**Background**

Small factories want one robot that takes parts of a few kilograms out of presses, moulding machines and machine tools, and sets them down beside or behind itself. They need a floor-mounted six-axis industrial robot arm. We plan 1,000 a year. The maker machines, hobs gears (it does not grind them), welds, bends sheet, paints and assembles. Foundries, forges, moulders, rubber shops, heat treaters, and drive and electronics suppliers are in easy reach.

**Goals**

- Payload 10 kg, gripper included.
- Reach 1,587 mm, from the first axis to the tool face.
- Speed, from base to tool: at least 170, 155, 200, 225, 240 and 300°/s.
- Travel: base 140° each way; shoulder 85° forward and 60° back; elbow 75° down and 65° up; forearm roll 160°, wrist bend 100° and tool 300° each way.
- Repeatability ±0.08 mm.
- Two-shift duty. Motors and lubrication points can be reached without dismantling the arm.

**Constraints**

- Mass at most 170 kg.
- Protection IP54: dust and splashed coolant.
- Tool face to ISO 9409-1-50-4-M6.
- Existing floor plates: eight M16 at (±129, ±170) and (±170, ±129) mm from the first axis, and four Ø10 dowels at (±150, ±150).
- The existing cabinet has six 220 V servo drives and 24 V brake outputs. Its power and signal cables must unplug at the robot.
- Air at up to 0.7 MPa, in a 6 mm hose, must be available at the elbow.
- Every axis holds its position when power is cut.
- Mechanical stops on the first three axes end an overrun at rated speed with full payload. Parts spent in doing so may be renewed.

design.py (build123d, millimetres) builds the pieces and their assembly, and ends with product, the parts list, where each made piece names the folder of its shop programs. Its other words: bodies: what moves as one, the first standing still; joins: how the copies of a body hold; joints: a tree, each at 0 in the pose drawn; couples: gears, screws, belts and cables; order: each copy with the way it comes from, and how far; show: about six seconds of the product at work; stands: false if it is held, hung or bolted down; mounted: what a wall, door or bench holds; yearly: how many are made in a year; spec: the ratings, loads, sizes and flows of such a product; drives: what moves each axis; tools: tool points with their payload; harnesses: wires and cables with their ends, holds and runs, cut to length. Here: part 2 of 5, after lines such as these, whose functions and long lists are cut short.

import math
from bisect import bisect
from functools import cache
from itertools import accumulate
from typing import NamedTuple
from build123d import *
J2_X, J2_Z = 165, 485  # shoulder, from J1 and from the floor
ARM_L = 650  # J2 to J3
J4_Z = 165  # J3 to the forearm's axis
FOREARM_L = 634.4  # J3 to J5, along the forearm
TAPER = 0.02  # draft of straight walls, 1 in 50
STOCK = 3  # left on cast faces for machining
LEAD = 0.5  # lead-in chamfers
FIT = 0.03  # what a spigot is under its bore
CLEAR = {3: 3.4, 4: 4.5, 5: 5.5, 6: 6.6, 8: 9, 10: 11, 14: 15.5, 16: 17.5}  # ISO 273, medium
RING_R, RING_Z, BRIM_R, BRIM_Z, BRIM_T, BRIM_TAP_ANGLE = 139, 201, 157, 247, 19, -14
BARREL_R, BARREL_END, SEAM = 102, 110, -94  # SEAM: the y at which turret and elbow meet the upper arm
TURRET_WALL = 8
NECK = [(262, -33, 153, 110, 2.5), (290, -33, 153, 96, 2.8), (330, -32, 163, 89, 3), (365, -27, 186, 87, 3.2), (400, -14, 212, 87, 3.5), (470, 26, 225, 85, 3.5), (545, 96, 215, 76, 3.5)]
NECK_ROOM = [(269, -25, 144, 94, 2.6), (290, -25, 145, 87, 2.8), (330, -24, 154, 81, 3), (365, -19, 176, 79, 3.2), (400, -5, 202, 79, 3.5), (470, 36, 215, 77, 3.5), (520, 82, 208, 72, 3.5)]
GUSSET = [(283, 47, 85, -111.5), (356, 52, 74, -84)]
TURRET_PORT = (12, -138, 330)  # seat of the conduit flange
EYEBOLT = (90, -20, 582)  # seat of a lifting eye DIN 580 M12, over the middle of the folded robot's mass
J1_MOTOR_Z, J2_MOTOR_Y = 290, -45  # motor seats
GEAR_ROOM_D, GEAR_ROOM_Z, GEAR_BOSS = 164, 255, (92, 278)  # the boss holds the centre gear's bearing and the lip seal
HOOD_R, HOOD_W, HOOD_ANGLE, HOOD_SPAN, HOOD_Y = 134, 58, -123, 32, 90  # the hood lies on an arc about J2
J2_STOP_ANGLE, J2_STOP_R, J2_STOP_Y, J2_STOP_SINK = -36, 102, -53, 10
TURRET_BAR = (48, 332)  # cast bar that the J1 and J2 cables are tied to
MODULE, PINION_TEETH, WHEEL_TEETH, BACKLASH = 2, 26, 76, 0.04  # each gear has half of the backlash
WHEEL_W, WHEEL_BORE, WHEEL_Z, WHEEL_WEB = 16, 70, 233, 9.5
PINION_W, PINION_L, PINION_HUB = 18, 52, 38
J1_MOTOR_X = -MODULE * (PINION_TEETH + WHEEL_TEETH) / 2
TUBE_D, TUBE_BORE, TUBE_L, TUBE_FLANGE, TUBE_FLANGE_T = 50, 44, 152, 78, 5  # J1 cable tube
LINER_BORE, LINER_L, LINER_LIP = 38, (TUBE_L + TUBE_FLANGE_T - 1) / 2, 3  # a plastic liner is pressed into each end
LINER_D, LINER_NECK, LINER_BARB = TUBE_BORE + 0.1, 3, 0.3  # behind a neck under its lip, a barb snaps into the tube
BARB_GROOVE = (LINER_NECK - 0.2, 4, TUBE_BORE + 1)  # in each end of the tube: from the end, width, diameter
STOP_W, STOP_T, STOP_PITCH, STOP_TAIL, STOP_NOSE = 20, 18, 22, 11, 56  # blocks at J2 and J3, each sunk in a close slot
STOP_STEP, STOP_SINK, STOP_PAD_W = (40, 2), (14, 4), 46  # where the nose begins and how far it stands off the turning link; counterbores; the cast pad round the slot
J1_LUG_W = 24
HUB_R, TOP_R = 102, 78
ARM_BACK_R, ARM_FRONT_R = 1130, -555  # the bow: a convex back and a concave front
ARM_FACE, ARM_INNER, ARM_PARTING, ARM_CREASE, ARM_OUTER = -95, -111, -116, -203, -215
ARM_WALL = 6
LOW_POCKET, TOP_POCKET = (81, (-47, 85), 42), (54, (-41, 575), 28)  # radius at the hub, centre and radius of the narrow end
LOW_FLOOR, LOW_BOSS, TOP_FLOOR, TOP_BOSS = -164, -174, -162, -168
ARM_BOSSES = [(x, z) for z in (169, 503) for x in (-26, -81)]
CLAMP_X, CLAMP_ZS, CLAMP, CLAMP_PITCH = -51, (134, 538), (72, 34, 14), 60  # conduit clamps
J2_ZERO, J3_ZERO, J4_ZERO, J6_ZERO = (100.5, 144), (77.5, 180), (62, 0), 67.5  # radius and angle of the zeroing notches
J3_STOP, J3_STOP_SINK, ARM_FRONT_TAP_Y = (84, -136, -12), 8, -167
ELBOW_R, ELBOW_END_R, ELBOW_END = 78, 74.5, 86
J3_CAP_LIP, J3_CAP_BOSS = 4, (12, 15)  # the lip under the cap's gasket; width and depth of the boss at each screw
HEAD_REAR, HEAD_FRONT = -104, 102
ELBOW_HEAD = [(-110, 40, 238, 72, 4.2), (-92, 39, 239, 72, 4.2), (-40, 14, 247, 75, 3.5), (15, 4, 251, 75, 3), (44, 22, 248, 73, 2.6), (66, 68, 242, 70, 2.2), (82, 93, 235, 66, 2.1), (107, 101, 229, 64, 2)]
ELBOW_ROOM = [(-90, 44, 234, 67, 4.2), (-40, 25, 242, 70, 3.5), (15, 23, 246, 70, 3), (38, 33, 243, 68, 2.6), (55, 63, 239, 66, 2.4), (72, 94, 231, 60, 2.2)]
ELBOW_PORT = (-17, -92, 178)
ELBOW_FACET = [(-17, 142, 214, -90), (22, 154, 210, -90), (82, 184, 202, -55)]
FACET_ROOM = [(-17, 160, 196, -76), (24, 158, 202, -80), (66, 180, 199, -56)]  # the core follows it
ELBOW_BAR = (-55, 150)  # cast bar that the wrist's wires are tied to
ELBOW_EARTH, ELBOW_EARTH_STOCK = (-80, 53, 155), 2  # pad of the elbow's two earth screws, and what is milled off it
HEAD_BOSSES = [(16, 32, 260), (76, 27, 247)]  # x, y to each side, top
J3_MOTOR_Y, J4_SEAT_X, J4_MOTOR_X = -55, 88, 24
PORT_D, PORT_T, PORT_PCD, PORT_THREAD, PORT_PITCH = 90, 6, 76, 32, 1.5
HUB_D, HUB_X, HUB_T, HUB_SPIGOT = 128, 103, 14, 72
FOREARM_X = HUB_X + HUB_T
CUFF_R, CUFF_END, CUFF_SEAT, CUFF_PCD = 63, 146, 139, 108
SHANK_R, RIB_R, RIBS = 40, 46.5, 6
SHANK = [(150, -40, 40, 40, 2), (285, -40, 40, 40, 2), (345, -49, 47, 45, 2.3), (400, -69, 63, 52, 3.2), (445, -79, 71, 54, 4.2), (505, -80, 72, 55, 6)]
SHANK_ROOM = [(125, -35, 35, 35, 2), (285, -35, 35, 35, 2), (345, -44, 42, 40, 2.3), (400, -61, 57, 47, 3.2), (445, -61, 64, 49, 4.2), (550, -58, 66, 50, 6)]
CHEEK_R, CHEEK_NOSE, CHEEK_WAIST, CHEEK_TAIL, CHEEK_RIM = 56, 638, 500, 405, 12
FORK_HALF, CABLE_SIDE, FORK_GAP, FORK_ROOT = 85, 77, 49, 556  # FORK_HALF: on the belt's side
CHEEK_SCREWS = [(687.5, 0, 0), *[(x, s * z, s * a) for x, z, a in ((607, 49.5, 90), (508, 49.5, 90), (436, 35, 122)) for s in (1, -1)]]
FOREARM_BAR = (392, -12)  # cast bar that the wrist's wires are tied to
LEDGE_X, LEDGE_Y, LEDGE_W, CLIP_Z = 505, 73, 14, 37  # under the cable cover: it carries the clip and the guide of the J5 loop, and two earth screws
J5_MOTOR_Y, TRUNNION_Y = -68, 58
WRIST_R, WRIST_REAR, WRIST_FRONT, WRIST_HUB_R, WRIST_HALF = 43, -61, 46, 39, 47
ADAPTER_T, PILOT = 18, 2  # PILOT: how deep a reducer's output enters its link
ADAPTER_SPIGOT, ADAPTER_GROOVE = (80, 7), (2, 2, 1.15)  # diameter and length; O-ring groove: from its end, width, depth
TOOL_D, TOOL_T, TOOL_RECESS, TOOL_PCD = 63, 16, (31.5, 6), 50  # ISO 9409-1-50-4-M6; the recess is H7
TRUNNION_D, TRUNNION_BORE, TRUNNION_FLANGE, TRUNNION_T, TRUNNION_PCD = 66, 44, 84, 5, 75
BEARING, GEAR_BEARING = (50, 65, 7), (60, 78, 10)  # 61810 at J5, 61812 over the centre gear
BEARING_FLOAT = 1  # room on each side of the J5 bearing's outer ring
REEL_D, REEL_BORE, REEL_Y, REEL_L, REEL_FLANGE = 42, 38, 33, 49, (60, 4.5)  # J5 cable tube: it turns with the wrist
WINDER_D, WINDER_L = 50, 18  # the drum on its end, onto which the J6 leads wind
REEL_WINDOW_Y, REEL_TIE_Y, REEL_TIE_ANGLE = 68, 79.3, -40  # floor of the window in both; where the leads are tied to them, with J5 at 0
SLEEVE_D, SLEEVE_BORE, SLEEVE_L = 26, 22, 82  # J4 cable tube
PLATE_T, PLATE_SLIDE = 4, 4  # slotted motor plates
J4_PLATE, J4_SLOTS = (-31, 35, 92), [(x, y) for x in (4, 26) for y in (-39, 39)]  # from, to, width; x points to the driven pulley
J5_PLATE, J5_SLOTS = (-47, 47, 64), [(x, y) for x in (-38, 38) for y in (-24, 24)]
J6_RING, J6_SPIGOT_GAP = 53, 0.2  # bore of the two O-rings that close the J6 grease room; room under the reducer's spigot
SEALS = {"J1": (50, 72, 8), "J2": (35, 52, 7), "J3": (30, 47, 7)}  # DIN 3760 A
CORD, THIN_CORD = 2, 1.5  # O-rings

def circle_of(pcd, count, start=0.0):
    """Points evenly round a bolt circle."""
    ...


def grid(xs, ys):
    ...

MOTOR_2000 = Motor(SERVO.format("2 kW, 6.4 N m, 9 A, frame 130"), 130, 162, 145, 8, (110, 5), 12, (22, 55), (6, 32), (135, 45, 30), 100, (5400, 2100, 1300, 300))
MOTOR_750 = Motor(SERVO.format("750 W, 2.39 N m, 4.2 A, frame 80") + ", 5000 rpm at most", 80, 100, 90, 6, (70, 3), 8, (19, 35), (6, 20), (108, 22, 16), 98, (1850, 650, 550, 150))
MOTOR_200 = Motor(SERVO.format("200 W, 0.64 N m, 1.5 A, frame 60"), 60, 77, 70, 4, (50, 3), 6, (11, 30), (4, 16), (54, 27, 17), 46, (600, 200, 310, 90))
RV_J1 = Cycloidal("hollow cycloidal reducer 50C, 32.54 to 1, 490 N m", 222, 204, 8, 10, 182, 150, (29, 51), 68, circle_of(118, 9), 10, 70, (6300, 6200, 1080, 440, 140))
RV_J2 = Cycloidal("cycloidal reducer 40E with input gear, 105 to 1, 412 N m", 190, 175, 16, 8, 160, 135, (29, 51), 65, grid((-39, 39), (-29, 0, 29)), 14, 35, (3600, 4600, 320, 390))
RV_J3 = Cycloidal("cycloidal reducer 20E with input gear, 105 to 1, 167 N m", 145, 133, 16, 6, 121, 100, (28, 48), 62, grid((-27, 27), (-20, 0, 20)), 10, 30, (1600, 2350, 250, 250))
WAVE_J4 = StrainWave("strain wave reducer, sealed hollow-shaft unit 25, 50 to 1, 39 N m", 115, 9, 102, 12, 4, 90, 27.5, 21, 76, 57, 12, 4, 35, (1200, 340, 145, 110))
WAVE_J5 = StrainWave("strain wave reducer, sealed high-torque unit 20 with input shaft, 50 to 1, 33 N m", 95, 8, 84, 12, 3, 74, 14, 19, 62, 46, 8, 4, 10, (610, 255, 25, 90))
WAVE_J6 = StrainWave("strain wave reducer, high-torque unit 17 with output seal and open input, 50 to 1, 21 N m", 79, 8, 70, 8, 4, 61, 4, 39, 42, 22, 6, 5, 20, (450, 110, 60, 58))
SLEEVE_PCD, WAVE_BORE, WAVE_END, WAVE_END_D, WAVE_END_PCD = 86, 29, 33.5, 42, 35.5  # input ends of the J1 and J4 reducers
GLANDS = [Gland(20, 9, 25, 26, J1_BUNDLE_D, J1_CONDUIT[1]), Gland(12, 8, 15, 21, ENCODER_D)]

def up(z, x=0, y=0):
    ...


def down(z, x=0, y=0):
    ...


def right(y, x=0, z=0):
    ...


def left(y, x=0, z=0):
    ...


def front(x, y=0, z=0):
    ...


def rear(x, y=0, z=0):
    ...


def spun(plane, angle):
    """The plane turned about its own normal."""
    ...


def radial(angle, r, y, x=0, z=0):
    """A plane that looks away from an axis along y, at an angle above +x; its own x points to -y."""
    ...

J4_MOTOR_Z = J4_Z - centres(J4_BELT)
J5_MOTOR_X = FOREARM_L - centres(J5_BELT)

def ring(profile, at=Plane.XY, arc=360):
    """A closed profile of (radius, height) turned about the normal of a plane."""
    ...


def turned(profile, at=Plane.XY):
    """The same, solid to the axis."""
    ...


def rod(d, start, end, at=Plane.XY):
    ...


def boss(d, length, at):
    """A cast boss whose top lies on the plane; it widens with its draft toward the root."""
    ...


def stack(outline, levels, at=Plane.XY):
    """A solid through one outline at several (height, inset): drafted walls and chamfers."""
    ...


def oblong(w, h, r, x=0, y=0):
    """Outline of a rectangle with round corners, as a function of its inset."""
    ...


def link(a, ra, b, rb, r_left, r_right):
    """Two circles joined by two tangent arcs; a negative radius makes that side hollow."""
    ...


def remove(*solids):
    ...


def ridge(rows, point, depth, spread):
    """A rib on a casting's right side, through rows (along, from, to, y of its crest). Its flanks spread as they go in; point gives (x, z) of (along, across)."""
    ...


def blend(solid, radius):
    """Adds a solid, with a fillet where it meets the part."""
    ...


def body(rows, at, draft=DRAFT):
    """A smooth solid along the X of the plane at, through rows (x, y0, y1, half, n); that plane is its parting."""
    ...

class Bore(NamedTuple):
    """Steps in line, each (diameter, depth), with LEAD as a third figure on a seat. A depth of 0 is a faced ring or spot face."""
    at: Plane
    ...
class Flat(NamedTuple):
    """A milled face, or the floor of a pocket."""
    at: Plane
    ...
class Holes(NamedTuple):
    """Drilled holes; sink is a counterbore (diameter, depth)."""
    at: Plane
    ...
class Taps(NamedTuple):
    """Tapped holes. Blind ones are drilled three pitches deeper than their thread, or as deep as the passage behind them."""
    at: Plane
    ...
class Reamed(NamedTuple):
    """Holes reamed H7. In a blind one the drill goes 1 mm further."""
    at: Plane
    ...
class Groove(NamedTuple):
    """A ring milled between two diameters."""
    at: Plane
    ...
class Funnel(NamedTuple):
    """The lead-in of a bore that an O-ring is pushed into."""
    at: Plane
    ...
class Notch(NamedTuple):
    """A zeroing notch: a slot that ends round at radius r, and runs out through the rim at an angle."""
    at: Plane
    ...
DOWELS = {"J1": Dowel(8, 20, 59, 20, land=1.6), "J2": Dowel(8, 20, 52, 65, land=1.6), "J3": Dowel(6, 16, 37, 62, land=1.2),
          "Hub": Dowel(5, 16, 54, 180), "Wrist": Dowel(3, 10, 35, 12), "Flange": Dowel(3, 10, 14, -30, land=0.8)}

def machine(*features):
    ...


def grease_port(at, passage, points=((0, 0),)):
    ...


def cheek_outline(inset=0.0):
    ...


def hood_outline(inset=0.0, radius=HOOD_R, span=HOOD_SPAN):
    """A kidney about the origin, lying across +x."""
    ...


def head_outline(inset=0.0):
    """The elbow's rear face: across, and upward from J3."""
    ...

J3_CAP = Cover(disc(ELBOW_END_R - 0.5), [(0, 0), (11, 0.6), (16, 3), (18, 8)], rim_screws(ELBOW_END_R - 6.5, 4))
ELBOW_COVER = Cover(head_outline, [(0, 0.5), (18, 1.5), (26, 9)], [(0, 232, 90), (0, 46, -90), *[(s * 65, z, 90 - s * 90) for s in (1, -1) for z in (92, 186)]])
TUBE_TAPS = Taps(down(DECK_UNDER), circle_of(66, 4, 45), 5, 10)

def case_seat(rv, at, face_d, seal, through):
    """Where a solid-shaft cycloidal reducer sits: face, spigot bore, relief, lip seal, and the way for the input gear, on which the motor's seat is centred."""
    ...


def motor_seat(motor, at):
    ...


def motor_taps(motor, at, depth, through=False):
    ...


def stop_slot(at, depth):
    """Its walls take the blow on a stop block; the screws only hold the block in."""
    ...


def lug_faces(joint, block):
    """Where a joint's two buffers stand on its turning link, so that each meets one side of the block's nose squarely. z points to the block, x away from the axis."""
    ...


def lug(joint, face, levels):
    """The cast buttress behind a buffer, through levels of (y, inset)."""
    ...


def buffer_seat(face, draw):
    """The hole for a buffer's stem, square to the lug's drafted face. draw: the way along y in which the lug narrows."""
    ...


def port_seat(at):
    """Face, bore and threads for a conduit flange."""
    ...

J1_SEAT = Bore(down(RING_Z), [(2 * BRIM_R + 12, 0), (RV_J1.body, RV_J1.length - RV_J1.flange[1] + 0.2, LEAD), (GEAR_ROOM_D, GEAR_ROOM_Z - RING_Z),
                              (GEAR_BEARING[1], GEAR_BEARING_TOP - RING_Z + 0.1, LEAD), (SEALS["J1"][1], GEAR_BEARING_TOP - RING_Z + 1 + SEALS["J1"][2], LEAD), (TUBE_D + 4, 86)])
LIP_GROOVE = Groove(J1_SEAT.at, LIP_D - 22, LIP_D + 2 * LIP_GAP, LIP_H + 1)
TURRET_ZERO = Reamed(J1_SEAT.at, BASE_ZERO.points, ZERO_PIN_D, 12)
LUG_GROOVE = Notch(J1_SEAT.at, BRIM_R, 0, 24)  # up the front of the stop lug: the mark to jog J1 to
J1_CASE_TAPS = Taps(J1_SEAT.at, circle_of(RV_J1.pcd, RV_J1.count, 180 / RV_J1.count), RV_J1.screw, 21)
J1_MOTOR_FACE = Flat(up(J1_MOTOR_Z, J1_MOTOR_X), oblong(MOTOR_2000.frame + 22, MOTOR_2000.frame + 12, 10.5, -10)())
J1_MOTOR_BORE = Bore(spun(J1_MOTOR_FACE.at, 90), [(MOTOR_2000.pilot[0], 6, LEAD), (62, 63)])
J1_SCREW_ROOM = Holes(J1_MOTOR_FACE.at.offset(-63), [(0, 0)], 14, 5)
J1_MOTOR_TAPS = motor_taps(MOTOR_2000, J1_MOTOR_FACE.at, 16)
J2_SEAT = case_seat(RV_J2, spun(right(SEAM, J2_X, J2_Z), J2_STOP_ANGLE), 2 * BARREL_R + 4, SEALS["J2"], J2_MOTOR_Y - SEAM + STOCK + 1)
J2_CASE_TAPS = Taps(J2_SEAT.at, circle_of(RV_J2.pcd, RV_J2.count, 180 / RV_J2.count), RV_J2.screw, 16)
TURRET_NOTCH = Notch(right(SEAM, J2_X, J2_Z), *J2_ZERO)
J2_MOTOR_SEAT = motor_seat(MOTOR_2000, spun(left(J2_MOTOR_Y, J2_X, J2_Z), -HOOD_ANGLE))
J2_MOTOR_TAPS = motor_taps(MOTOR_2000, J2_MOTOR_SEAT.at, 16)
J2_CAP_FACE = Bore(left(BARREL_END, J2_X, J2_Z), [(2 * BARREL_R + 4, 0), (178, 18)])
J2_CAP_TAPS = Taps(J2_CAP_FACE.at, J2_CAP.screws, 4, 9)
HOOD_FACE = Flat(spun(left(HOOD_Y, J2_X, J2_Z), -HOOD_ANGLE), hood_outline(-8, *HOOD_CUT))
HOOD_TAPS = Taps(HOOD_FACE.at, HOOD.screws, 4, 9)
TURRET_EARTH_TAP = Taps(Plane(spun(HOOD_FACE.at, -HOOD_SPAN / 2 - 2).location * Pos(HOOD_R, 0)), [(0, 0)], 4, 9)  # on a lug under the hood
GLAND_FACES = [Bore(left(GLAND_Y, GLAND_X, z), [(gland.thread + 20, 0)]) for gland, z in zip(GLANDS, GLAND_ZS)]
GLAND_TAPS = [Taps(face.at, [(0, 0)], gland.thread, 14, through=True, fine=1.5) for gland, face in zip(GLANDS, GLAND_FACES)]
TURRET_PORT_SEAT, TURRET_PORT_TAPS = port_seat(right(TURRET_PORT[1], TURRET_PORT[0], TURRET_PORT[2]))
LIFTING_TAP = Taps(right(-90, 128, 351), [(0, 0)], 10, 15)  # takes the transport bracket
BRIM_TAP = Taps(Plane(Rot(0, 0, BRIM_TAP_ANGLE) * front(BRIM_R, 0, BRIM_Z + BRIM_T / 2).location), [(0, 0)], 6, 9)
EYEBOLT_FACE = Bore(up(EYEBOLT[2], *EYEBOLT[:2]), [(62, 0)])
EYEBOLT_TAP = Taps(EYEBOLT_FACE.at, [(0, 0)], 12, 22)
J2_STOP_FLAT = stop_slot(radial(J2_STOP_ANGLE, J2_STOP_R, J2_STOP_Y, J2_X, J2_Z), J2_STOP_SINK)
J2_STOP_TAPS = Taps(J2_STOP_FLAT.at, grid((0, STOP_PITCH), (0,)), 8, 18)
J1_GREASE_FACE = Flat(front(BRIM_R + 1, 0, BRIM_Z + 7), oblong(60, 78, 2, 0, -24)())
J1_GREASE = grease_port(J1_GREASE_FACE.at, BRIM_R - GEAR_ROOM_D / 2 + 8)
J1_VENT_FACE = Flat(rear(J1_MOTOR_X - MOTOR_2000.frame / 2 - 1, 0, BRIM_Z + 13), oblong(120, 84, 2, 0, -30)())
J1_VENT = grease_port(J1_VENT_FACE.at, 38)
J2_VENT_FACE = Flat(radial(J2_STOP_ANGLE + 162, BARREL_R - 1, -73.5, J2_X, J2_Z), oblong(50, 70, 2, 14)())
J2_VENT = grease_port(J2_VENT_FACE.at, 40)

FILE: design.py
@cache
def turret_casting():
    top, pad = BRIM_Z + BRIM_T, MOTOR_2000.frame / 2 + 3
    with BuildPart() as turret:
        add(body(NECK, Plane((0, 0, 0), x_dir=(0, 0, 1), z_dir=(0, 1, 0))))
        blend(boss(PORT_D - 1, STOCK - TURRET_PORT[1], TURRET_PORT_SEAT.at.offset(STOCK)), 8)
        blend(turned([(BARREL_R, SEAM - STOCK), (BARREL_R + 1.8, 0), (BARREL_R - 0.5, BARREL_END + STOCK)], left(0, J2_X, J2_Z)), 9)
        add(turned([(RING_R, RING_Z - STOCK), (RING_R + 1, BRIM_Z - 1), (BRIM_R - 1.5, BRIM_Z), (BRIM_R, BRIM_Z + 2),
                    (BRIM_R, top - 3), (BRIM_R - 3, top), (60, top + 5)]))
        # pad of the J1 motor, its rear corners cut off like the motor's
        low, high = BRIM_Z - 3, J1_MOTOR_Z + STOCK + 1
        add(Solid.make_loft([right(y) * Wire.make_polygon([(J1_MOTOR_X - pad + cut, low + TAPER * abs(y)), (-10 - TAPER * abs(y), low + TAPER * abs(y)),
                                                           (-10 - TAPER * abs(y), high - TAPER * abs(y)), (J1_MOTOR_X - pad + cut, high - TAPER * abs(y))])
                             for y, cut in ((-pad, 20), (19 - pad, 1), (0, 0), (pad - 19, 1), (pad, 20))], ruled=True))
        pad_levels = ((-10, 60, STOP_PAD_W + 24), (J2_STOP_SINK, 58, STOP_PAD_W))
        add(Solid.make_loft([J2_STOP_FLAT.at.offset(z) * oblong(length, width, 3, 10)() for z, length, width in pad_levels], ruled=True))  # its flanks buttress the slot's walls
        add([boss(gland.thread + 16, 60, face.at.offset(STOCK)) for gland, face in zip(GLANDS, GLAND_FACES)])
        add(stack(oblong(32, 60, 4, 0, STOCK - 30), [(-3, 0.1), (0, 0), (16 - EYEBOLT[1], 0.8)], right(0, EYEBOLT[0], EYEBOLT[2])))
        add(boss(24, 50, LIFTING_TAP.at))
        add(stack(lambda inset: hood_outline(inset, HOOD_R - 3), [(-HOOD_Y, -6), (STOCK, -4)], HOOD_FACE.at))
        add(stack(oblong(40, 24, 3), [(-40, -1), (0, 0)], right(-112, 66, top + 7)))  # foot of the gusset
        add(ridge(GUSSET, lambda z, x: (x, z), 30, 2))
        add(stack(oblong(30, top - RING_Z + 2, 2), [(-J1_LUG_W / 2, 0.3), (0, 0), (J1_LUG_W / 2, 0.3)], right(0, BRIM_R - 11, (top + RING_Z - 4) / 2)))  # J1 stop lug
    return turret.part


@cache
def turret_core():
    barrel = left(0, J2_X, J2_Z)
    with BuildPart() as core:
        add(body(NECK_ROOM, Plane((0, 0, 0), x_dir=(0, 0, 1), z_dir=(0, 1, 0))))
        remove(rod(2 * BARREL_R - 4, SEAM, J2_MOTOR_Y + STOCK, barrel))  # the wall between motor and reducer
        bore = BARREL_R - TURRET_WALL
        add(turned([(bore - 4, J2_MOTOR_Y + STOCK), (bore + 1, J2_MOTOR_Y + 8), (bore, BARREL_END - 24), (86, BARREL_END - 14), (86, BARREL_END + 5)], barrel))
        add(turned([(28, TURRET_PORT[1] + 40), (28, -20), (23, -15), (19, -15), (19, 5)], TURRET_PORT_SEAT.at))
        add([rod(gland.thread + 4, -55, -13, face.at) for gland, face in zip(GLANDS, GLAND_FACES)])
        remove(rod(GEAR_BOSS[0], GEAR_ROOM_Z, GEAR_BOSS[1]))
        add(stack(hood_outline, [(-50, 12), (5, 12)], HOOD_FACE.at))
        remove(rod(10, -100, 100, left(0, *TURRET_BAR)), stack(oblong(16, 30, 7, 0, -8), [(-15, 0), (STOCK, 0)], TURRET_EARTH_TAP.at))
        remove(turned([(9, -LIFTING_TAP.drilled - 6), (12, 0)], LIFTING_TAP.at))  # keeps this thread blind
        add(turned([(RV_J1.body / 2 - STOCK, RING_Z - 6), (RV_J1.body / 2 - STOCK, RING_Z + 14), (GEAR_ROOM_D / 2 - STOCK, RING_Z + 14),
                    (GEAR_ROOM_D / 2 - STOCK, GEAR_ROOM_Z - STOCK), (TUBE_D / 2 - 1, GEAR_ROOM_Z - STOCK), (TUBE_D / 2 - 1, GEAR_BOSS[1] + 1)]))
        add(turned([(27, -56), (28, -3), (50, -3), (50, 8)], J1_MOTOR_FACE.at))
        add(ring([(115, RING_Z - 6), (131, RING_Z - 6), (130, BRIM_Z - 5), (126, BRIM_Z - 1), (120, BRIM_Z - 1), (116, BRIM_Z - 5)], spun(Plane.XY, -145), 290))  # lightening groove
    return core.part


def make_turret():
    with BuildPart() as turret:
        add(turret_casting())
        remove(turret_core())
        machine(J1_SEAT, J1_CASE_TAPS, LIP_GROOVE, TURRET_ZERO, J1_MOTOR_FACE, J1_MOTOR_BORE, J1_SCREW_ROOM, J1_MOTOR_TAPS, EYEBOLT_FACE, EYEBOLT_TAP)
        machine(J2_SEAT, J2_CASE_TAPS, TURRET_NOTCH, TURRET_PORT_SEAT, TURRET_PORT_TAPS, LIFTING_TAP)
        machine(J2_CAP_FACE, J2_CAP_TAPS, J2_MOTOR_SEAT, J2_MOTOR_TAPS, HOOD_FACE, HOOD_TAPS, TURRET_EARTH_TAP, *GLAND_FACES, *GLAND_TAPS)
        machine(J2_STOP_FLAT, J2_STOP_TAPS, J1_GREASE_FACE, J1_GREASE, J1_VENT_FACE, J1_VENT, J2_VENT_FACE, J2_VENT, LUG_GROOVE, BRIM_TAP)
    return turret.part


# ---------------------------------------------------------------- upper arm: aluminium, parted near its inner face

def output_seat(rv, at, face_d):
    """The recess that goes over a cycloidal reducer and its screws, and centres on its output."""
    depth = rv.flange[1] + ARM_FACE - SEAM
    return Bore(at, [(face_d, 0), (rv.od + 2, depth - rv.flange[0] + rv.screw + 2), (rv.body + 4, depth - 4), (rv.output, depth, LEAD)])


def seat_floor(seat):
    return seat.at.offset(-seat.steps[-1][1])


def screw_seals(rv, seat):
    """A bed for an O-ring round each output screw, which keeps the grease out of its hole."""
    return Holes(seat_floor(seat), rv.bolts, rv.bolt + 7, 0.75 * CORD)


LOW_SEAT = output_seat(RV_J2, left(ARM_FACE), 2 * HUB_R + 4)
TOP_SEAT = output_seat(RV_J3, left(ARM_FACE, 0, ARM_L), 2 * TOP_R + 24)
SCREW_SEALS = {"J2": screw_seals(RV_J2, LOW_SEAT), "J3": screw_seals(RV_J3, TOP_SEAT)}
ARM_DOWELS = [DOWELS["J2"].under(seat_floor(LOW_SEAT)), DOWELS["J3"].under(seat_floor(TOP_SEAT))]
ARM_NOTCHES = [Notch(seat.at, r, -angle) for seat, (r, angle) in ((LOW_SEAT, J2_ZERO), (TOP_SEAT, J3_ZERO))]
LOW_FACE, TOP_FACE = Bore(right(LOW_BOSS), [(134, 0)]), Bore(right(TOP_BOSS, 0, ARM_L), [(94, 0)])
LOW_HOLES = Holes(LOW_FACE.at, RV_J2.bolts, CLEAR[RV_J2.bolt], 30)
TOP_HOLES = Holes(TOP_FACE.at, RV_J3.bolts, CLEAR[RV_J3.bolt], 27)
J2_GREASE, J3_GREASE = grease_port(LOW_FACE.at, 30, [(0, -42)]), grease_port(TOP_FACE.at, 27, [(0, 30)])
ARM_BOSS_TAPS = Taps(right(ARM_OUTER - 3), ARM_BOSSES, 6, ARM_WALL + 4, through=True)
CLAMP_HOLES = Holes(right(ARM_OUTER), grid((CLAMP_X - CLAMP_PITCH / 2, CLAMP_X + CLAMP_PITCH / 2), CLAMP_ZS), CLEAR[5], ARM_WALL + 1, (10, 3))
ARM_DRAINS = Holes(left(ARM_INNER), [(-68, -95), (-44, -108), (-54, -570), (-38, -562)], 6.6, ARM_WALL + 1)  # they also take the fixture's screws
J3_STOP_FLAT = stop_slot(front(J3_STOP[0], J3_STOP[1], ARM_L + J3_STOP[2]), J3_STOP_SINK)
J3_STOP_PAD = Flat(J3_STOP_FLAT.at.offset(J3_STOP_SINK), oblong(74, STOP_PAD_W + 12, 2, 15)())
J3_STOP_TAPS = Taps(J3_STOP_FLAT.at, grid((0, STOP_PITCH), (0,)), 8, 16)
J2_LUGS = lug_faces("J2", radial(J2_STOP_ANGLE, J2_STOP_R, J2_STOP_Y))
J2_BUFFER_SEATS = [buffer_seat(face, 1) for face in J2_LUGS]
ARM_FRONT_TAP = Taps(front(TOP_R, ARM_FRONT_TAP_Y, ARM_L), [(0, 0)], 6, 15, through=True)


def arm_outline(inset, bevel=0.0):
    """The bowed outline; bevel draws its two long sides in further, most in the middle."""
    return link((0, 0), HUB_R - inset, (0, ARM_L), TOP_R - inset, ARM_BACK_R - inset + 24 * bevel, ARM_FRONT_R - inset + 6 * bevel)


def pocket_outline(pocket, z):
    r, centre, r_end = pocket
    return lambda inset: link((0, z), r - inset, centre, r_end - inset, 300 - inset, 300 - inset)


@cache
def arm_casting():
    with BuildPart() as arm:
        layers = ((ARM_INNER, 4, 0), (ARM_PARTING, 0, 0), (ARM_CREASE, 1.8, 0), (ARM_OUTER, 10, 12))
        add(Solid.make_loft([right(y) * arm_outline(inset, bevel) for y, inset, bevel in layers], ruled=True))
        for r, z in ((HUB_R, 0), (TOP_R, ARM_L)):  # collars over the reducers
            add(turned([(r - 0.2, ARM_PARTING), (r - 0.7, ARM_FACE + STOCK)], left(0, 0, z)))
        add([lug("J2", face, [(ARM_PARTING - 20, 2), *[(y, TAPER * (y - face.origin.Y)) for y in (ARM_PARTING, ARM_FACE)]]) for face in J2_LUGS])
        pad = right(ARM_PARTING, J3_STOP[0] + J3_STOP_SINK + STOCK - 15, ARM_L + J3_STOP[2])
        add(stack(oblong(30, STOP_PAD_W, 3), [(ARM_PARTING - ARM_FACE + 1, 0.5), (0, 0), (40, 0.9)], pad))
        add([turned([(12.5, -4), (11, 0)], right(ARM_OUTER - 3, x, z)) for x, z in ARM_BOSSES])
        # the long shallow scoop on the outer face
        remove(Solid.make_loft([right(ARM_OUTER + depth) * link((-55, start), r, (-53, 690 - start), r, back, -9000)
                                for depth, start, r, back in ((3, 215, 1, 900), (-0.5, 182, 5, 720))], ruled=True))
    return arm.part


def arm_recess(seat):
    """A reducer's recess as cast."""
    profile, top = [], 2 * STOCK
    for d, depth, *_ in seat.steps[1:]:
        profile += [(d / 2 - STOCK, top), (d / 2 - STOCK - 0.03 * (top + depth), STOCK - depth)]
        top = STOCK - depth
    return turned(profile, seat.at)


@cache
def arm_core():
    with BuildPart() as core:
        layers = ((ARM_INNER - ARM_WALL, ARM_WALL + 3, 0), (ARM_INNER - ARM_WALL - 3, ARM_WALL, 0), (ARM_CREASE + 5, ARM_WALL + 1.6, 0), (ARM_OUTER + ARM_WALL, 14, 10))
        add(Solid.make_loft([right(y) * arm_outline(inset, bevel) for y, inset, bevel in layers], ruled=True))
        for r, z, pocket, floor, face in ((HUB_R, 0, LOW_POCKET, LOW_FLOOR, LOW_FACE), (TOP_R, ARM_L, TOP_POCKET, TOP_FLOOR, TOP_FACE)):
            remove(rod(2 * r + 2, ARM_OUTER, 0, left(0, 0, z)))
            add(stack(pocket_outline(pocket, z), [(-floor, 5), (4 - floor, 1.5), (-ARM_OUTER + 1, 0)], right(0)))
            rim = pocket_outline(pocket, z)(0)
            for tip in rim.intersect(Wire.make_circle(r + 1, up(0, 0, z))):  # blunts the hub's wall where the pocket runs through it
                add(rod(18, -floor, -ARM_OUTER - ARM_WALL, right(0, tip.X, tip.Y)))
            if pocket is TOP_POCKET:  # the hub is hollow behind the pocket's lip
                add(turned([(r - 16, -floor), (r - 9, 7 - floor), (r - 9, -ARM_CREASE - 4), (r - 18, -ARM_OUTER - 7)], right(0, 0, z)))
            d = face.steps[0][0]
            remove(turned([(d / 2 - 1, -12), (d / 2 - 3, STOCK)], face.at))  # boss under the screw heads
        for z, inward in zip(CLAMP_ZS, (1, -1)):  # a conduit clamp is slid in from its pocket until its feet meet these two blocks
            for side in (1, -1):
                remove(stack(oblong(14, 8, 2), [(-2, 0), (8, 0.3)], left(ARM_OUTER + ARM_WALL, CLAMP_X + side * CLAMP_PITCH / 2, z + inward * (CLAMP[2] / 2 + 5))))
    return core.part


def make_upper_arm():
    with BuildPart() as arm:
        add(arm_casting())
        remove(arm_core(), arm_recess(LOW_SEAT), arm_recess(TOP_SEAT))
        machine(LOW_SEAT, LOW_FACE, LOW_HOLES, J2_GREASE, TOP_SEAT, TOP_FACE, TOP_HOLES, J3_GREASE)
        machine(ARM_BOSS_TAPS, ARM_DRAINS, CLAMP_HOLES, J3_STOP_PAD, J3_STOP_FLAT, J3_STOP_TAPS, ARM_FRONT_TAP, *SCREW_SEALS.values(), *ARM_DOWELS, *ARM_NOTCHES, *J2_BUFFER_SEATS)
    return arm.part

# ---------------------------------------------------------------- elbow housing: aluminium, parted on y = 0

J3_SEAT = case_seat(RV_J3, right(SEAM), 2 * ELBOW_R + 4, SEALS["J3"], J3_MOTOR_Y - SEAM + STOCK + 1)
J3_CASE_TAPS = Taps(J3_SEAT.at, circle_of(RV_J3.pcd, RV_J3.count, 180 / RV_J3.count), RV_J3.screw, 17)
J3_MOTOR_SEAT = motor_seat(MOTOR_750, spun(left(J3_MOTOR_Y), -90))
J3_MOTOR_TAPS = motor_taps(MOTOR_750, J3_MOTOR_SEAT.at, 14)
J3_CAP_FACE = Bore(left(ELBOW_END), [(2 * ELBOW_END_R + 4, 0), (124, 18)])
J3_CAP_TAPS = Taps(spun(J3_CAP_FACE.at, 45), J3_CAP.screws, 4, 9)
J3_VENT_FACE = Bore(rear(2 - ELBOW_R, -73.5), [(18, 0)])
J3_VENT = grease_port(J3_VENT_FACE.at, 32)
J3_LUGS = lug_faces("J3", front(*J3_STOP))
J3_BUFFER_SEATS = [buffer_seat(face, -1) for face in J3_LUGS]
J4_SEAT = Bore(front(HEAD_FRONT, 0, J4_Z), [(HUB_D + 26, 0), (WAVE_J4.od + 1, HEAD_FRONT - J4_SEAT_X), (WAVE_J4.body, 32, LEAD)])
J4_CASE_TAPS = Taps(front(J4_SEAT_X, 0, J4_Z), circle_of(WAVE_J4.pcd, WAVE_J4.count), WAVE_J4.screw, 9)
HEAD_FACE = Flat(rear(HEAD_REAR), head_outline(-4), 8)
HEAD_TAPS = Taps(HEAD_FACE.at, ELBOW_COVER.screws, 4, 9)
J4_PLATE_SEAT = Flat(spun(rear(J4_MOTOR_X + PLATE_T, 0, J4_MOTOR_Z), 90), oblong(62, 95, 10.5, 17)())
J4_PLATE_TAPS = Taps(J4_PLATE_SEAT.at, J4_SLOTS, 4, 9)
ELBOW_PORT_SEAT, ELBOW_PORT_TAPS = port_seat(right(ELBOW_PORT[1], ELBOW_PORT[0], ELBOW_PORT[2]))
HEAD_BOSS_TAPS = [Taps(up(z, x), grid((0,), (-y, y)), 6, 10) for x, y, z in HEAD_BOSSES]
ELBOW_NOTCHES = [Notch(J3_SEAT.at, *J3_ZERO), Notch(J4_SEAT.at, *J4_ZERO)]
ELBOW_EARTH_FACE = Flat(rear(*ELBOW_EARTH), oblong(24, 42, 5.5, 6.5)())
ELBOW_EARTH_TAPS = Taps(ELBOW_EARTH_FACE.at, grid((0,), (9, -9)), 4, 9)


@cache
def elbow_casting():
    with BuildPart() as elbow:
        add(body(ELBOW_HEAD, Plane.XZ))
        blend(turned([(ELBOW_R, SEAM - STOCK), (ELBOW_R + 1.9, 0), (ELBOW_R + 1.6, 14), (ELBOW_END_R + 1.4, 21), (ELBOW_END_R, ELBOW_END + STOCK)], left(0)), 10)
        blend(turned([(PORT_D / 2 + 17, -56), (PORT_D / 2 + 2, -6), (PORT_D / 2 + 0.5, STOCK)], ELBOW_PORT_SEAT.at), 8)
        add(ridge(ELBOW_FACET, lambda x, z: (x, z), 36, 16))
        blend([turned([(12, -32), (9, 0)], up(z, x, side * y)) for x, y, z in HEAD_BOSSES for side in (1, -1)], 7)
        add([lug("J3", face, [(y, TAPER * (face.origin.Y - y)) for y in (SEAM + 0.5, SEAM + 22)]) for face in J3_LUGS])
    return elbow.part


@cache
def elbow_core():
    with BuildPart() as core:
        add(body(ELBOW_ROOM, Plane.XZ))
        remove(rod(2 * ELBOW_R - 4, SEAM, J3_MOTOR_Y + STOCK, left(0)))  # the wall between motor and reducer
        add(turned([(53, J3_MOTOR_Y + STOCK), (56, J3_MOTOR_Y - 7), (68, J3_MOTOR_Y - 7), (72, J3_MOTOR_Y - 3), (73, 6), (69, 18), (69, ELBOW_END - J3_CAP_LIP - 1),
                    (59, ELBOW_END - J3_CAP_LIP), (59, ELBOW_END + 5)], left(0)))
        cap_boss = stack(oblong(J3_CAP_BOSS[0], J3_CAP_BOSS[0], 2, J3_CAP.screws[0][0] - 1.5), [(-J3_CAP_BOSS[1], 0.3), (0, 0)])
        remove(*[spun(J3_CAP_TAPS.at, angle) * cap_boss for *_, angle in J3_CAP.screws])
        add(stack(head_outline, [(-17, 12), (8, 12)], HEAD_FACE.at))
        add(turned([(40, -55), (30, -20), (25, -15), (19, -15), (19, 5)], ELBOW_PORT_SEAT.at))
        add(ridge(FACET_ROOM, lambda x, z: (x, z), 26, 10))
        add(turned([(WAVE_J4.body / 2 - STOCK, -34), (WAVE_J4.body / 2 - STOCK, -11), (WAVE_J4.od / 2 - STOCK, -11), (WAVE_J4.od / 2 - STOCK, 7)], J4_SEAT.at))
        remove(*[stack(oblong(40, 50, 5, 15, side * 57), [(-14, 0), (STOCK, 0)], J4_PLATE_SEAT.at) for side in (1, -1)])  # ledges of the J4 motor plate
        remove(rod(8, -80, 80, left(0, *ELBOW_BAR)), stack(oblong(26, 34, 3, -7), [(-14, 0), (ELBOW_EARTH_STOCK, 0)], ELBOW_EARTH_FACE.at))
    return core.part


def make_elbow_housing():
    with BuildPart() as elbow:
        add(elbow_casting())
        remove(elbow_core())
        machine(J3_SEAT, J3_CASE_TAPS, ELBOW_PORT_SEAT, ELBOW_PORT_TAPS, J3_CAP_FACE, J3_CAP_TAPS, J3_MOTOR_SEAT, J3_MOTOR_TAPS)
        machine(J4_SEAT, J4_CASE_TAPS, HEAD_FACE, HEAD_TAPS, J4_PLATE_SEAT, J4_PLATE_TAPS, J3_VENT_FACE, J3_VENT, *HEAD_BOSS_TAPS)
        machine(*ELBOW_NOTCHES, ELBOW_EARTH_FACE, ELBOW_EARTH_TAPS, *J3_BUFFER_SEATS)
    return elbow.part


# ---------------------------------------------------------------- forearm: aluminium, parted on z = 0

J5_OUTPUT_Y = PILOT - WRIST_HALF
J5_SEAT_Y = J5_OUTPUT_Y - WAVE_J5.height + WAVE_J5.flange
CUFF_SEAT_BORE = Bore(rear(FOREARM_X), [(2 * CUFF_R + 4, 0), (HUB_SPIGOT, 9, LEAD)], 8)
CUFF_HOLES = Holes(rear(FOREARM_X), circle_of(CUFF_PCD, RIBS, 30), CLEAR[6], CUFF_SEAT - FOREARM_X + 1)
CUFF_DOWEL = DOWELS["Hub"].over(front(FOREARM_X))
# Seats of the six screw heads: notches milled from the side in place of counterbores
NOTCH_Y, NOTCH_Z = circle_of(CUFF_PCD, RIBS, 30)[0]
CUFF_NOTCHES = [Flat(at, oblong(28, 16, 3.2, CUFF_SEAT + 14, aside)(), 22) for at, asides in (
    (up(CUFF_PCD / 2 - 6), (0,)), (down(6 - CUFF_PCD / 2), (0,)), (left(NOTCH_Y - 6), (NOTCH_Z, -NOTCH_Z)), (right(6 - NOTCH_Y), (NOTCH_Z, -NOTCH_Z))) for aside in asides]
BELT_FACE, CABLE_FACE = Flat(right(-FORK_HALF), cheek_outline(-3)), Flat(left(CABLE_SIDE), cheek_outline(-3))
BELT_TAPS, CABLE_TAPS = Taps(BELT_FACE.at, CHEEK_SCREWS, 4, 9), Taps(CABLE_FACE.at, CHEEK_SCREWS, 4, 9)
J5_SEAT = Bore(right(-FORK_HALF, FOREARM_L), [(WAVE_J5.od + 1, FORK_HALF + J5_SEAT_Y), (WAVE_J5.body, FORK_HALF - FORK_GAP + 1, LEAD)])
J5_CASE_TAPS = Taps(right(J5_SEAT_Y, FOREARM_L), circle_of(WAVE_J5.pcd, WAVE_J5.count), WAVE_J5.screw, 8, through=True)
J5_PLATE_SEAT = Flat(right(J5_MOTOR_Y, J5_MOTOR_X), oblong(J5_PLATE[1] - J5_PLATE[0] + PLATE_SLIDE + 2, J5_PLATE[2] + 3, 5.5)(), FORK_HALF + J5_MOTOR_Y)
J5_PLATE_TAPS = Taps(J5_PLATE_SEAT.at, J5_SLOTS, 4, 11, through=True)
TRUNNION_SEAT = Bore(left(TRUNNION_Y, FOREARM_L), [(TRUNNION_FLANGE + 1, 0), (TRUNNION_D, TRUNNION_Y - FORK_GAP + 1, LEAD)])
TRUNNION_TAPS = Taps(TRUNNION_SEAT.at, circle_of(TRUNNION_PCD, 4, 45), 4, 10, through=True)
CLIP_D, CLIP_W, CLIP_T, CLIP_HOLE = 7, 10, 1.2, 11.5  # nylon P-clip: bundle, band, and the way to its screw
LEDGE_FACE = Flat(left(LEDGE_Y, LEDGE_X), oblong(LEDGE_W + 12, 2 * (CHEEK_R - CHEEK_RIM), 5.5)(), CABLE_SIDE - LEDGE_Y + 1)
CLIP_TAP, FOREARM_EARTH_TAPS = Taps(LEDGE_FACE.at, [(0, CLIP_HOLE - CLIP_Z)], 4, 9), Taps(LEDGE_FACE.at, grid((0,), (16, 30)), 4, 9)
TONGUE_TAP = Taps(LEDGE_FACE.at, [(0, 0)], 4, 9)
CHEEK_NOTCH = Notch(up(CHEEK_R, FOREARM_L), -FORK_GAP - 3, 90)


@cache
def forearm_casting():
    near, far = FORK_HALF + STOCK + 1, CABLE_SIDE + STOCK + 1
    with BuildPart() as forearm:
        add(stack(cheek_outline, [(-far, 1), (10 - CABLE_SIDE, 0), (FORK_HALF - 10, 0), (near, 1)], right(0)))
        with BuildSketch(front(0)):  # draft on the stock of the two cover faces
            Polygon((far - 0.1, 0), (far - 1.4, 60), (1.4 - near, 60), (0.1 - near, 0), (1.4 - near, -60), (far - 1.4, -60), align=None)
        extrude(amount=800, mode=Mode.INTERSECT)
        remove(stack(oblong(300, 2 * FORK_GAP, 10, FORK_ROOT + 150), [(-60, -1.2), (0, 0), (60, -1.2)]))
        add(body(SHANK, Plane.XY))
        add(turned([(30, FOREARM_X - STOCK - 2), (CUFF_R, FOREARM_X - STOCK), (CUFF_R, CUFF_END - 3), (CUFF_R - 2, CUFF_END + 1), (CUFF_R - 11, CUFF_END + 7),
                    (RIB_R - 1, CUFF_END + 16), (SHANK_R - 2, CUFF_END + 34)], front(0)))
        with BuildSketch(front(CUFF_END)):
            with PolarLocations(RIB_R, RIBS):
                Polygon((0, -4.5), (0, 4.5), (-11, 12.5), (-11, -12.5), align=None)
            fillet(vertices().filter_by(lambda v: math.hypot(v.X, v.Y) > SHANK_R), 4)
        extrude(amount=CHEEK_TAIL - CUFF_END - 15)
    return forearm.part


@cache
def forearm_core():
    with BuildPart() as core:
        add(body(SHANK_ROOM, Plane.XY))
        add(rod(HUB_SPIGOT - 2 * STOCK - 2, FOREARM_X - 8, SHANK_ROOM[0][0] + 2, front(0)))
        for face, floor in ((BELT_FACE, FORK_HALF + J5_MOTOR_Y - 2), (CABLE_FACE, CABLE_SIDE - TRUNNION_Y - 2)):
            add(stack(cheek_outline, [(-floor, CHEEK_RIM + 1), (6, CHEEK_RIM)], face.at))
        add(turned([(33, FOREARM_X + 11), (SHANK_R, FOREARM_X + 16), (SHANK_R, CUFF_END + 4), (34, CUFF_END + 24)], front(0)))
        add(stack(oblong(100, 82, 30, FORK_ROOT + 55), [(-FORK_HALF - J5_SEAT_Y + STOCK, 1), (-5, 0)], BELT_FACE.at))  # cored over the J5 reducer's seat
        add(stack(oblong(MOTOR_200.frame + PLATE_SLIDE + 2, MOTOR_200.frame + 4, 6), [(-16, 0), (5, 0)], J5_PLATE_SEAT.at))
        remove(rod(8, -60, 60, up(0, *FOREARM_BAR)), stack(oblong(LEDGE_W, 2 * CHEEK_R, 1), [(-15, 0), (2, 0)], LEDGE_FACE.at))
    return core.part


def make_forearm():
    with BuildPart() as forearm:
        add(forearm_casting())
        remove(forearm_core())
        machine(CUFF_SEAT_BORE, CUFF_HOLES, CUFF_DOWEL, *CUFF_NOTCHES)
        machine(BELT_FACE, BELT_TAPS, J5_SEAT, J5_CASE_TAPS, J5_PLATE_SEAT, J5_PLATE_TAPS)
        machine(CABLE_FACE, CABLE_TAPS, TRUNNION_SEAT, TRUNNION_TAPS, LEDGE_FACE, CLIP_TAP, TONGUE_TAP, FOREARM_EARTH_TAPS, CHEEK_NOTCH)
    return forearm.part


# ---------------------------------------------------------------- wrist body: aluminium, parted on z = 0

WRIST_WALL = 8  # under the heads of the J5 output screws
WRIST_RIM = WRIST_FRONT + ADAPTER_SPIGOT[1] - 0.3  # the adapter seats on the floor of its recess
WRIST_FACE = Bore(front(WRIST_RIM), [(2 * WRIST_R + 4, 0), (ADAPTER_SPIGOT[0], WRIST_RIM - WRIST_FRONT, LEAD)])
WRIST_FUNNEL = Funnel(WRIST_FACE.at, ADAPTER_SPIGOT[0])
WRIST_TAPS = Taps(front(WRIST_FRONT), circle_of(WAVE_J6.pcd, 4), 4, 11)
WRIST_DOWEL = DOWELS["Wrist"].under(WRIST_TAPS.at)
POCKET_DEPTH = sum(MOTOR_200.lengths[:2]) + 3
WRIST_POCKET = Flat(front(WRIST_FRONT - POCKET_DEPTH), oblong(MOTOR_200.frame + 2, MOTOR_200.frame + 2, 10.5)(), POCKET_DEPTH + 1)
WRIST_DRIVE_SEAT = Bore(right(-WRIST_HALF), [(2 * WRIST_HUB_R + 4, 0), (WAVE_J5.output, PILOT, LEAD)])
WRIST_HOLES = Holes(right(J5_OUTPUT_Y), circle_of(WAVE_J5.out_pcd, WAVE_J5.out_count), CLEAR[4], WRIST_WALL + 1)
# The reducer locates the wrist, so this bearing's outer ring floats. The last step is the bore on which the reducer's side is centred.
WRIST_BEARING_SEAT = Bore(left(WRIST_HALF), [(2 * WRIST_HUB_R + 4, 0), (BEARING[1], BEARING[2] + 2 * BEARING_FLOAT, LEAD), (REEL_FLANGE[0], WRIST_HALF - REEL_Y, LEAD),
                                             (56, WRIST_HALF - J5_OUTPUT_Y - WRIST_WALL), (24, 2 * WRIST_HALF + STOCK + 1, LEAD)])
WRIST_NOTCH = Notch(WRIST_DRIVE_SEAT.at, WRIST_HUB_R - 1.5, 90)


@cache
def wrist_casting():
    start, end, half = WRIST_REAR - 1, WRIST_RIM + STOCK, WRIST_HALF + STOCK
    with BuildPart() as wrist:
        add(rod(2 * WRIST_R, start - 1, end + 1, front(0)))
        fillet(wrist.edges().filter_by(GeomType.CIRCLE).sort_by(Axis.X)[0], 8)
        blend(rod(2 * WRIST_HUB_R, -half - 1, half + 1, left(0)), 3)
        add(stack(oblong(end - start, 2 * half, 1, (start + end) / 2), [(-50, 1), (0, 0), (50, 1)]), mode=Mode.INTERSECT)  # draft on the four ends
    return wrist.part


@cache
def wrist_core():
    with BuildPart() as core:
        side = MOTOR_200.frame + 2 - 2 * STOCK
        add(stack(oblong(side, side, 10), [(0, 0), (POCKET_DEPTH + 14, 0)], WRIST_POCKET.at))
        add(rod(72, WRIST_REAR + 6, WRIST_FRONT - POCKET_DEPTH + 2, front(0)))  # round the encoder
        add(rod(52, 0, WRIST_HALF + 6, left(0)))
    return core.part


def make_wrist_body():
    with BuildPart() as wrist:
        add(wrist_casting())
        remove(wrist_core())
        machine(WRIST_FACE, WRIST_FUNNEL, WRIST_POCKET, WRIST_TAPS, WRIST_DOWEL, WRIST_DRIVE_SEAT, WRIST_HOLES, WRIST_NOTCH, WRIST_BEARING_SEAT)
    return wrist.part


# ---------------------------------------------------------------- J1 gears and cable tube

def gear_outline(teeth):
    """Involute teeth of 20 degrees, with a tooth on +x."""
    pitch = MODULE * teeth / 2
    base, root, tip = pitch * math.cos(math.radians(20)), pitch - 1.25 * MODULE, pitch + MODULE
    involute = lambda r: math.tan(math.acos(base / r)) - math.acos(base / r)
    half = lambda r: (math.pi * MODULE / 2 - BACKLASH) / (2 * pitch) + involute(pitch) - involute(max(r, base))
    start, step, edges = max(base, root), 2 * math.pi / teeth, []
    for k in range(teeth):
        at = lambda r, angle: (r * math.cos(k * step + angle), r * math.sin(k * step + angle))
        for side in (-1, 1):
            edges.append(Edge.make_three_point_arc(*[at(r, side * half(r)) for r in (start, pitch, tip)]))
            if start > root:
                edges.append(Edge.make_line(at(root, side * half(root)), at(start, side * half(root))))
        edges.append(Edge.make_three_point_arc(at(tip, -half(tip)), at(tip, 0), at(tip, half(tip))))
        edges.append(Edge.make_three_point_arc(at(root, half(root)), at(root, step / 2), at(root, step - half(root))))
    return Face(Wire(edges))


def keyway_top(shaft, key):
    return shaft / 2 + key / 2 - 0.2  # DIN 6885


def keyway(shaft, key, start, end):
    return Solid.make_box(keyway_top(shaft, key), key, end - start, Plane((0, -key / 2, start)))


WHEEL_RECESS, WHEEL_HOLES = 124, Holes(up(WHEEL_WEB), circle_of(SLEEVE_PCD, 6), CLEAR[6], WHEEL_WEB + 1)
TUBE_HOLES = Holes(down(-TUBE_FLANGE_T), TUBE_TAPS.points, CLEAR[5], TUBE_FLANGE_T + 1)
TUBE_GROOVE = (9, 2.65, 1.6)  # from the flange, width, depth


# Both gears are of steel that is sold quenched and tempered to 30 HRC. They are hobbed last, on the finished bore and face, so no quench moves the flanks,
# which bear 560 MPa at the drive's peak against 700. For want of a gear grinder this takes the place of case-hardened, ground teeth
def make_centre_gear():
    with BuildPart() as gear:
        extrude(gear_outline(WHEEL_TEETH), WHEEL_W, dir=(0, 0, 1))
        remove(turned([(WHEEL_RECESS / 2 - 1, WHEEL_WEB), (WHEEL_RECESS / 2, WHEEL_WEB + 1), (WHEEL_RECESS / 2, WHEEL_W)]))
        machine(Bore(down(0), [(WHEEL_BORE, WHEEL_W, LEAD)]), WHEEL_HOLES)
    return gear.part


def make_j1_pinion():
    with BuildPart() as pinion:
        extrude(gear_outline(PINION_TEETH), PINION_W, dir=(0, 0, 1))
        add(turned([(PINION_HUB / 2 + 1, PINION_W), (PINION_HUB / 2, PINION_W + 1), (PINION_HUB / 2, PINION_L - 1), (PINION_HUB / 2 - 1, PINION_L)]))
        machine(Bore(up(PINION_L), [(MOTOR_2000.shaft[0], PINION_L + 1, LEAD)]))
        remove(keyway(MOTOR_2000.shaft[0], MOTOR_2000.key[0], 0, PINION_L))
    return pinion.part


# ---------------------------------------------------------------- turned pieces: the outside and the inside as (diameter, z), from the low end up

def shank(d, start, end, first=0.0, last=0.0):
    """A length at one diameter, with a chamfer at either end; a negative chamfer opens a bore."""
    return [(d - 2 * first, start)] * bool(first) + [(d, start + abs(first)), (d, end - abs(last))] + [(d - 2 * last, end)] * bool(last)


def revolved(outside, inside):
    with BuildSketch(Plane.XZ) as half:
        Polygon(*[(d / 2, z) for d, z in outside + inside[::-1]], align=None)
    return half.sketch


HUB_SEAT = J4_SEAT_X + WAVE_J4.height - HUB_X
HUB_L = HUB_T + 3
TRUNNION_SHOULDER = TRUNNION_Y - WRIST_HALF + BEARING_FLOAT
PORT_L = 13
TUBE_PROFILE = (shank(TUBE_FLANGE, -TUBE_FLANGE_T, 0, LEAD) + shank(TUBE_D - FIT, 0, TUBE_L - 3) + [(TUBE_D - 2, TUBE_L)],
                shank(TUBE_BORE, -TUBE_FLANGE_T, TUBE_L, -LEAD, -LEAD))
BARB_GROOVE_ZS = (TUBE_L - BARB_GROOVE[0] - BARB_GROOVE[1], BARB_GROOVE[0] - TUBE_FLANGE_T)
LINER_PROFILE = (shank(TUBE_BORE - 0.4, -LINER_L, -31, LEAD) + shank(LINER_D, -30, -LINER_NECK - 3) + shank(LINER_D + 2 * LINER_BARB, -LINER_NECK - 1, 0)
                 + shank(TUBE_D - 1, 0, LINER_LIP, 0, 1),
                 shank(LINER_BORE, -LINER_L, LINER_LIP, -1, -3))
REEL_PROFILE = (shank(REEL_FLANGE[0] + 0.08, 0, REEL_FLANGE[1], 0.3) + shank(REEL_D, REEL_FLANGE[1], REEL_L, 0, LEAD), shank(REEL_BORE, 0, REEL_L, -1, -LEAD))
WINDER_PROFILE = (shank(WINDER_D, REEL_L - WINDER_L, REEL_L, LEAD, LEAD), shank(REEL_D - 0.1, REEL_L - WINDER_L, REEL_L, -LEAD))
PORT_PROFILE = (shank(44 - 0.1, -3, 0, LEAD) + shank(PORT_D, 0, PORT_T, 0, 1.5) + [(56, PORT_T), (48, PORT_L)], shank(PORT_THREAD, -3, PORT_L))
HUB_PROFILE = (shank(HUB_D, 0, HUB_T, LEAD, LEAD) + shank(HUB_SPIGOT - FIT, HUB_T, HUB_L, 0, LEAD),
               shank(WAVE_J4.body + 2, 0, HUB_SEAT - PILOT) + shank(WAVE_J4.output, HUB_SEAT - PILOT, HUB_SEAT, -LEAD) + shank(SLEEVE_D, HUB_SEAT, HUB_L, 0, -LEAD))
SLEEVE_PROFILE = (shank(SLEEVE_D + 4, -2, 0) + shank(SLEEVE_D + 0.07, 0, 10) + shank(SLEEVE_D - 0.5, 11, SLEEVE_L), shank(SLEEVE_BORE, -2, SLEEVE_L, -1, -1))
TRUNNION_PROFILE = (shank(TRUNNION_FLANGE, -TRUNNION_T, 0, LEAD) + shank(TRUNNION_D - FIT, 0, TRUNNION_SHOULDER - 2.5, 0, LEAD)
                    + shank(BEARING[0] + 4, TRUNNION_SHOULDER - 2.5, TRUNNION_SHOULDER) + shank(BEARING[0] + 0.02, TRUNNION_SHOULDER, TRUNNION_SHOULDER + BEARING[2] + LEAD, 0, LEAD),
                    shank(TRUNNION_BORE, -TRUNNION_T, TRUNNION_SHOULDER + BEARING[2] + LEAD, -4, -1))
ADAPTER_FLOOR = ADAPTER_T - WAVE_J6.depth - J6_SPIGOT_GAP
ADAPTER_PROFILE = (shank(ADAPTER_SPIGOT[0] - FIT, 0, ADAPTER_SPIGOT[1], LEAD) + shank(2 * WRIST_R, ADAPTER_SPIGOT[1], ADAPTER_T, 0, 2),
                   shank(MOTOR_200.pilot[0], 0, 4, -LEAD) + shank(30, 4, ADAPTER_FLOOR) + shank(WAVE_J6.body, ADAPTER_FLOOR, ADAPTER_T, 0, -LEAD))
TOOL_FLOOR = TOOL_T - TOOL_RECESS[1]
TOOL_PROFILE = (shank(TOOL_D, 0, TOOL_T, 1.5, LEAD), shank(WAVE_J6.output, 0, PILOT, -LEAD) + shank(10, PILOT, TOOL_FLOOR) + shank(TOOL_RECESS[0], TOOL_FLOOR, TOOL_T, 0, -LEAD))
PORT_HOLES = Holes(up(PORT_T), TURRET_PORT_TAPS.points, CLEAR[4], PORT_T + 1, (8, 2.5))
HUB_HOLES = Holes(up(HUB_L), circle_of(WAVE_J4.out_pcd, WAVE_J4.out_count), CLEAR[4], HUB_L - HUB_SEAT + 1)
HUB_TAPS = Taps(up(HUB_T), CUFF_HOLES.points, 6, HUB_T + 1, through=True)
TRUNNION_HOLES = Holes(down(-TRUNNION_T), TRUNNION_TAPS.points, CLEAR[4], TRUNNION_T + 1)
TRUNNION_GUIDE_TAP = Taps(TRUNNION_HOLES.at, circle_of(TRUNNION_PCD, 1), 4, TRUNNION_T + 1, through=True)
ADAPTER_HOLES = Holes(up(ADAPTER_T), WRIST_TAPS.points, CLEAR[4], ADAPTER_T + 1)
ADAPTER_TAPS = motor_taps(MOTOR_200, up(ADAPTER_T), ADAPTER_T + 1, through=True)
J6_GROOVES = [Groove(face, J6_RING, J6_RING + 2 * ADAPTER_GROOVE[1], ADAPTER_GROOVE[2] - gap) for face, gap in ((down(0), 0), (up(ADAPTER_FLOOR), J6_SPIGOT_GAP))]  # against motor and reducer
TOOL_HOLES = Holes(up(TOOL_T), circle_of(WAVE_J6.out_pcd, WAVE_J6.out_count), CLEAR[WAVE_J6.out_screw], TOOL_T, (9, 11.5))
TOOL_TAPS = Taps(up(TOOL_T), circle_of(TOOL_PCD, 4, 45), 6, TOOL_T + 1, through=True)
TOOL_DOWEL = Reamed(up(TOOL_T), circle_of(TOOL_PCD, 1, 90), 6, 7)
HUB_DOWEL, HUB_NOTCH = DOWELS["Hub"].under(up(HUB_T)), Notch(down(0), *J4_ZERO)
ADAPTER_DOWEL, ADAPTER_NOTCH = DOWELS["Wrist"].through(up(ADAPTER_T), ADAPTER_T + 1), Notch(up(ADAPTER_T), WRIST_R - 0.5, J6_ZERO)
FLANGE_DOWEL, FLANGE_NOTCH = DOWELS["Flange"].under(down(PILOT)), Notch(down(0), TOOL_D / 2 - 0.5, -J6_ZERO)
# A quarter of tube and drum is cut away behind the tie. The tube's window is the wider, so the leads touch only plastic.
WINDER_OPENING, REEL_OPENING = (Flat(spun(up(REEL_WINDOW_Y - REEL_Y), 110), oblong(size, size, 5.5, 16, 16)(), REEL_Y + REEL_L - REEL_WINDOW_Y) for size in (36, 42))
REEL_TIE_HOLE = Holes(left(WINDER_D / 2, 0, REEL_TIE_Y - REEL_Y - 4.5), [(0, 0)], 3.5, 9)  # the tie passes both, and clocks the drum


def seal_groove(d, groove):
    """The section of an O-ring's groove in a shank."""
    start, width, depth = groove
    return revolved(shank(d + 2, start, start + width), shank(d - 2 * depth, start, start + width))


def make_j1_cable_tube():
    with BuildPart() as tube:
        revolve(revolved(*TUBE_PROFILE), Axis.Z)
        revolve(seal_groove(TUBE_D, TUBE_GROOVE), Axis.Z, mode=Mode.SUBTRACT)
        remove(*[rod(BARB_GROOVE[2], z, z + BARB_GROOVE[1]) for z in BARB_GROOVE_ZS])
        machine(TUBE_HOLES)
    return tube.part


def make_tube_liner():
    with BuildPart() as liner:
        revolve(revolved(*LINER_PROFILE), Axis.Z)
        revolve(revolved(shank(TUBE_D, -LINER_NECK, 0), shank(LINER_D, -LINER_NECK, 0)), Axis.Z, mode=Mode.SUBTRACT)
    return liner.part


def make_j5_cable_tube():
    with BuildPart() as tube:
        revolve(revolved(*REEL_PROFILE), Axis.Z)
        machine(REEL_OPENING, REEL_TIE_HOLE)
    return tube.part


def make_j5_drum():
    with BuildPart() as drum:
        revolve(revolved(*WINDER_PROFILE), Axis.Z)
        machine(WINDER_OPENING, REEL_TIE_HOLE)
    return drum.part


def make_conduit_flange():
    with BuildPart() as flange:
        revolve(revolved(*PORT_PROFILE), Axis.Z)
        machine(PORT_HOLES)
    return flange.part

def make_forearm_hub():
    with BuildPart() as hub:
        revolve(revolved(*HUB_PROFILE), Axis.Z)
        machine(HUB_HOLES, HUB_TAPS, HUB_DOWEL, HUB_NOTCH)
    return hub.part


def make_j4_cable_tube():
    with BuildPart() as tube:
        revolve(revolved(*SLEEVE_PROFILE), Axis.Z)
    return tube.part


def make_trunnion():
    with BuildPart() as trunnion:
        revolve(revolved(*TRUNNION_PROFILE), Axis.Z)
        machine(TRUNNION_HOLES, TRUNNION_GUIDE_TAP)
    return trunnion.part


def make_j6_adapter():
    with BuildPart() as adapter:
        revolve(revolved(*ADAPTER_PROFILE), Axis.Z)
        revolve(seal_groove(ADAPTER_SPIGOT[0], ADAPTER_GROOVE), Axis.Z, mode=Mode.SUBTRACT)
        machine(ADAPTER_HOLES, ADAPTER_TAPS, ADAPTER_DOWEL, ADAPTER_NOTCH, *J6_GROOVES)
    return adapter.part
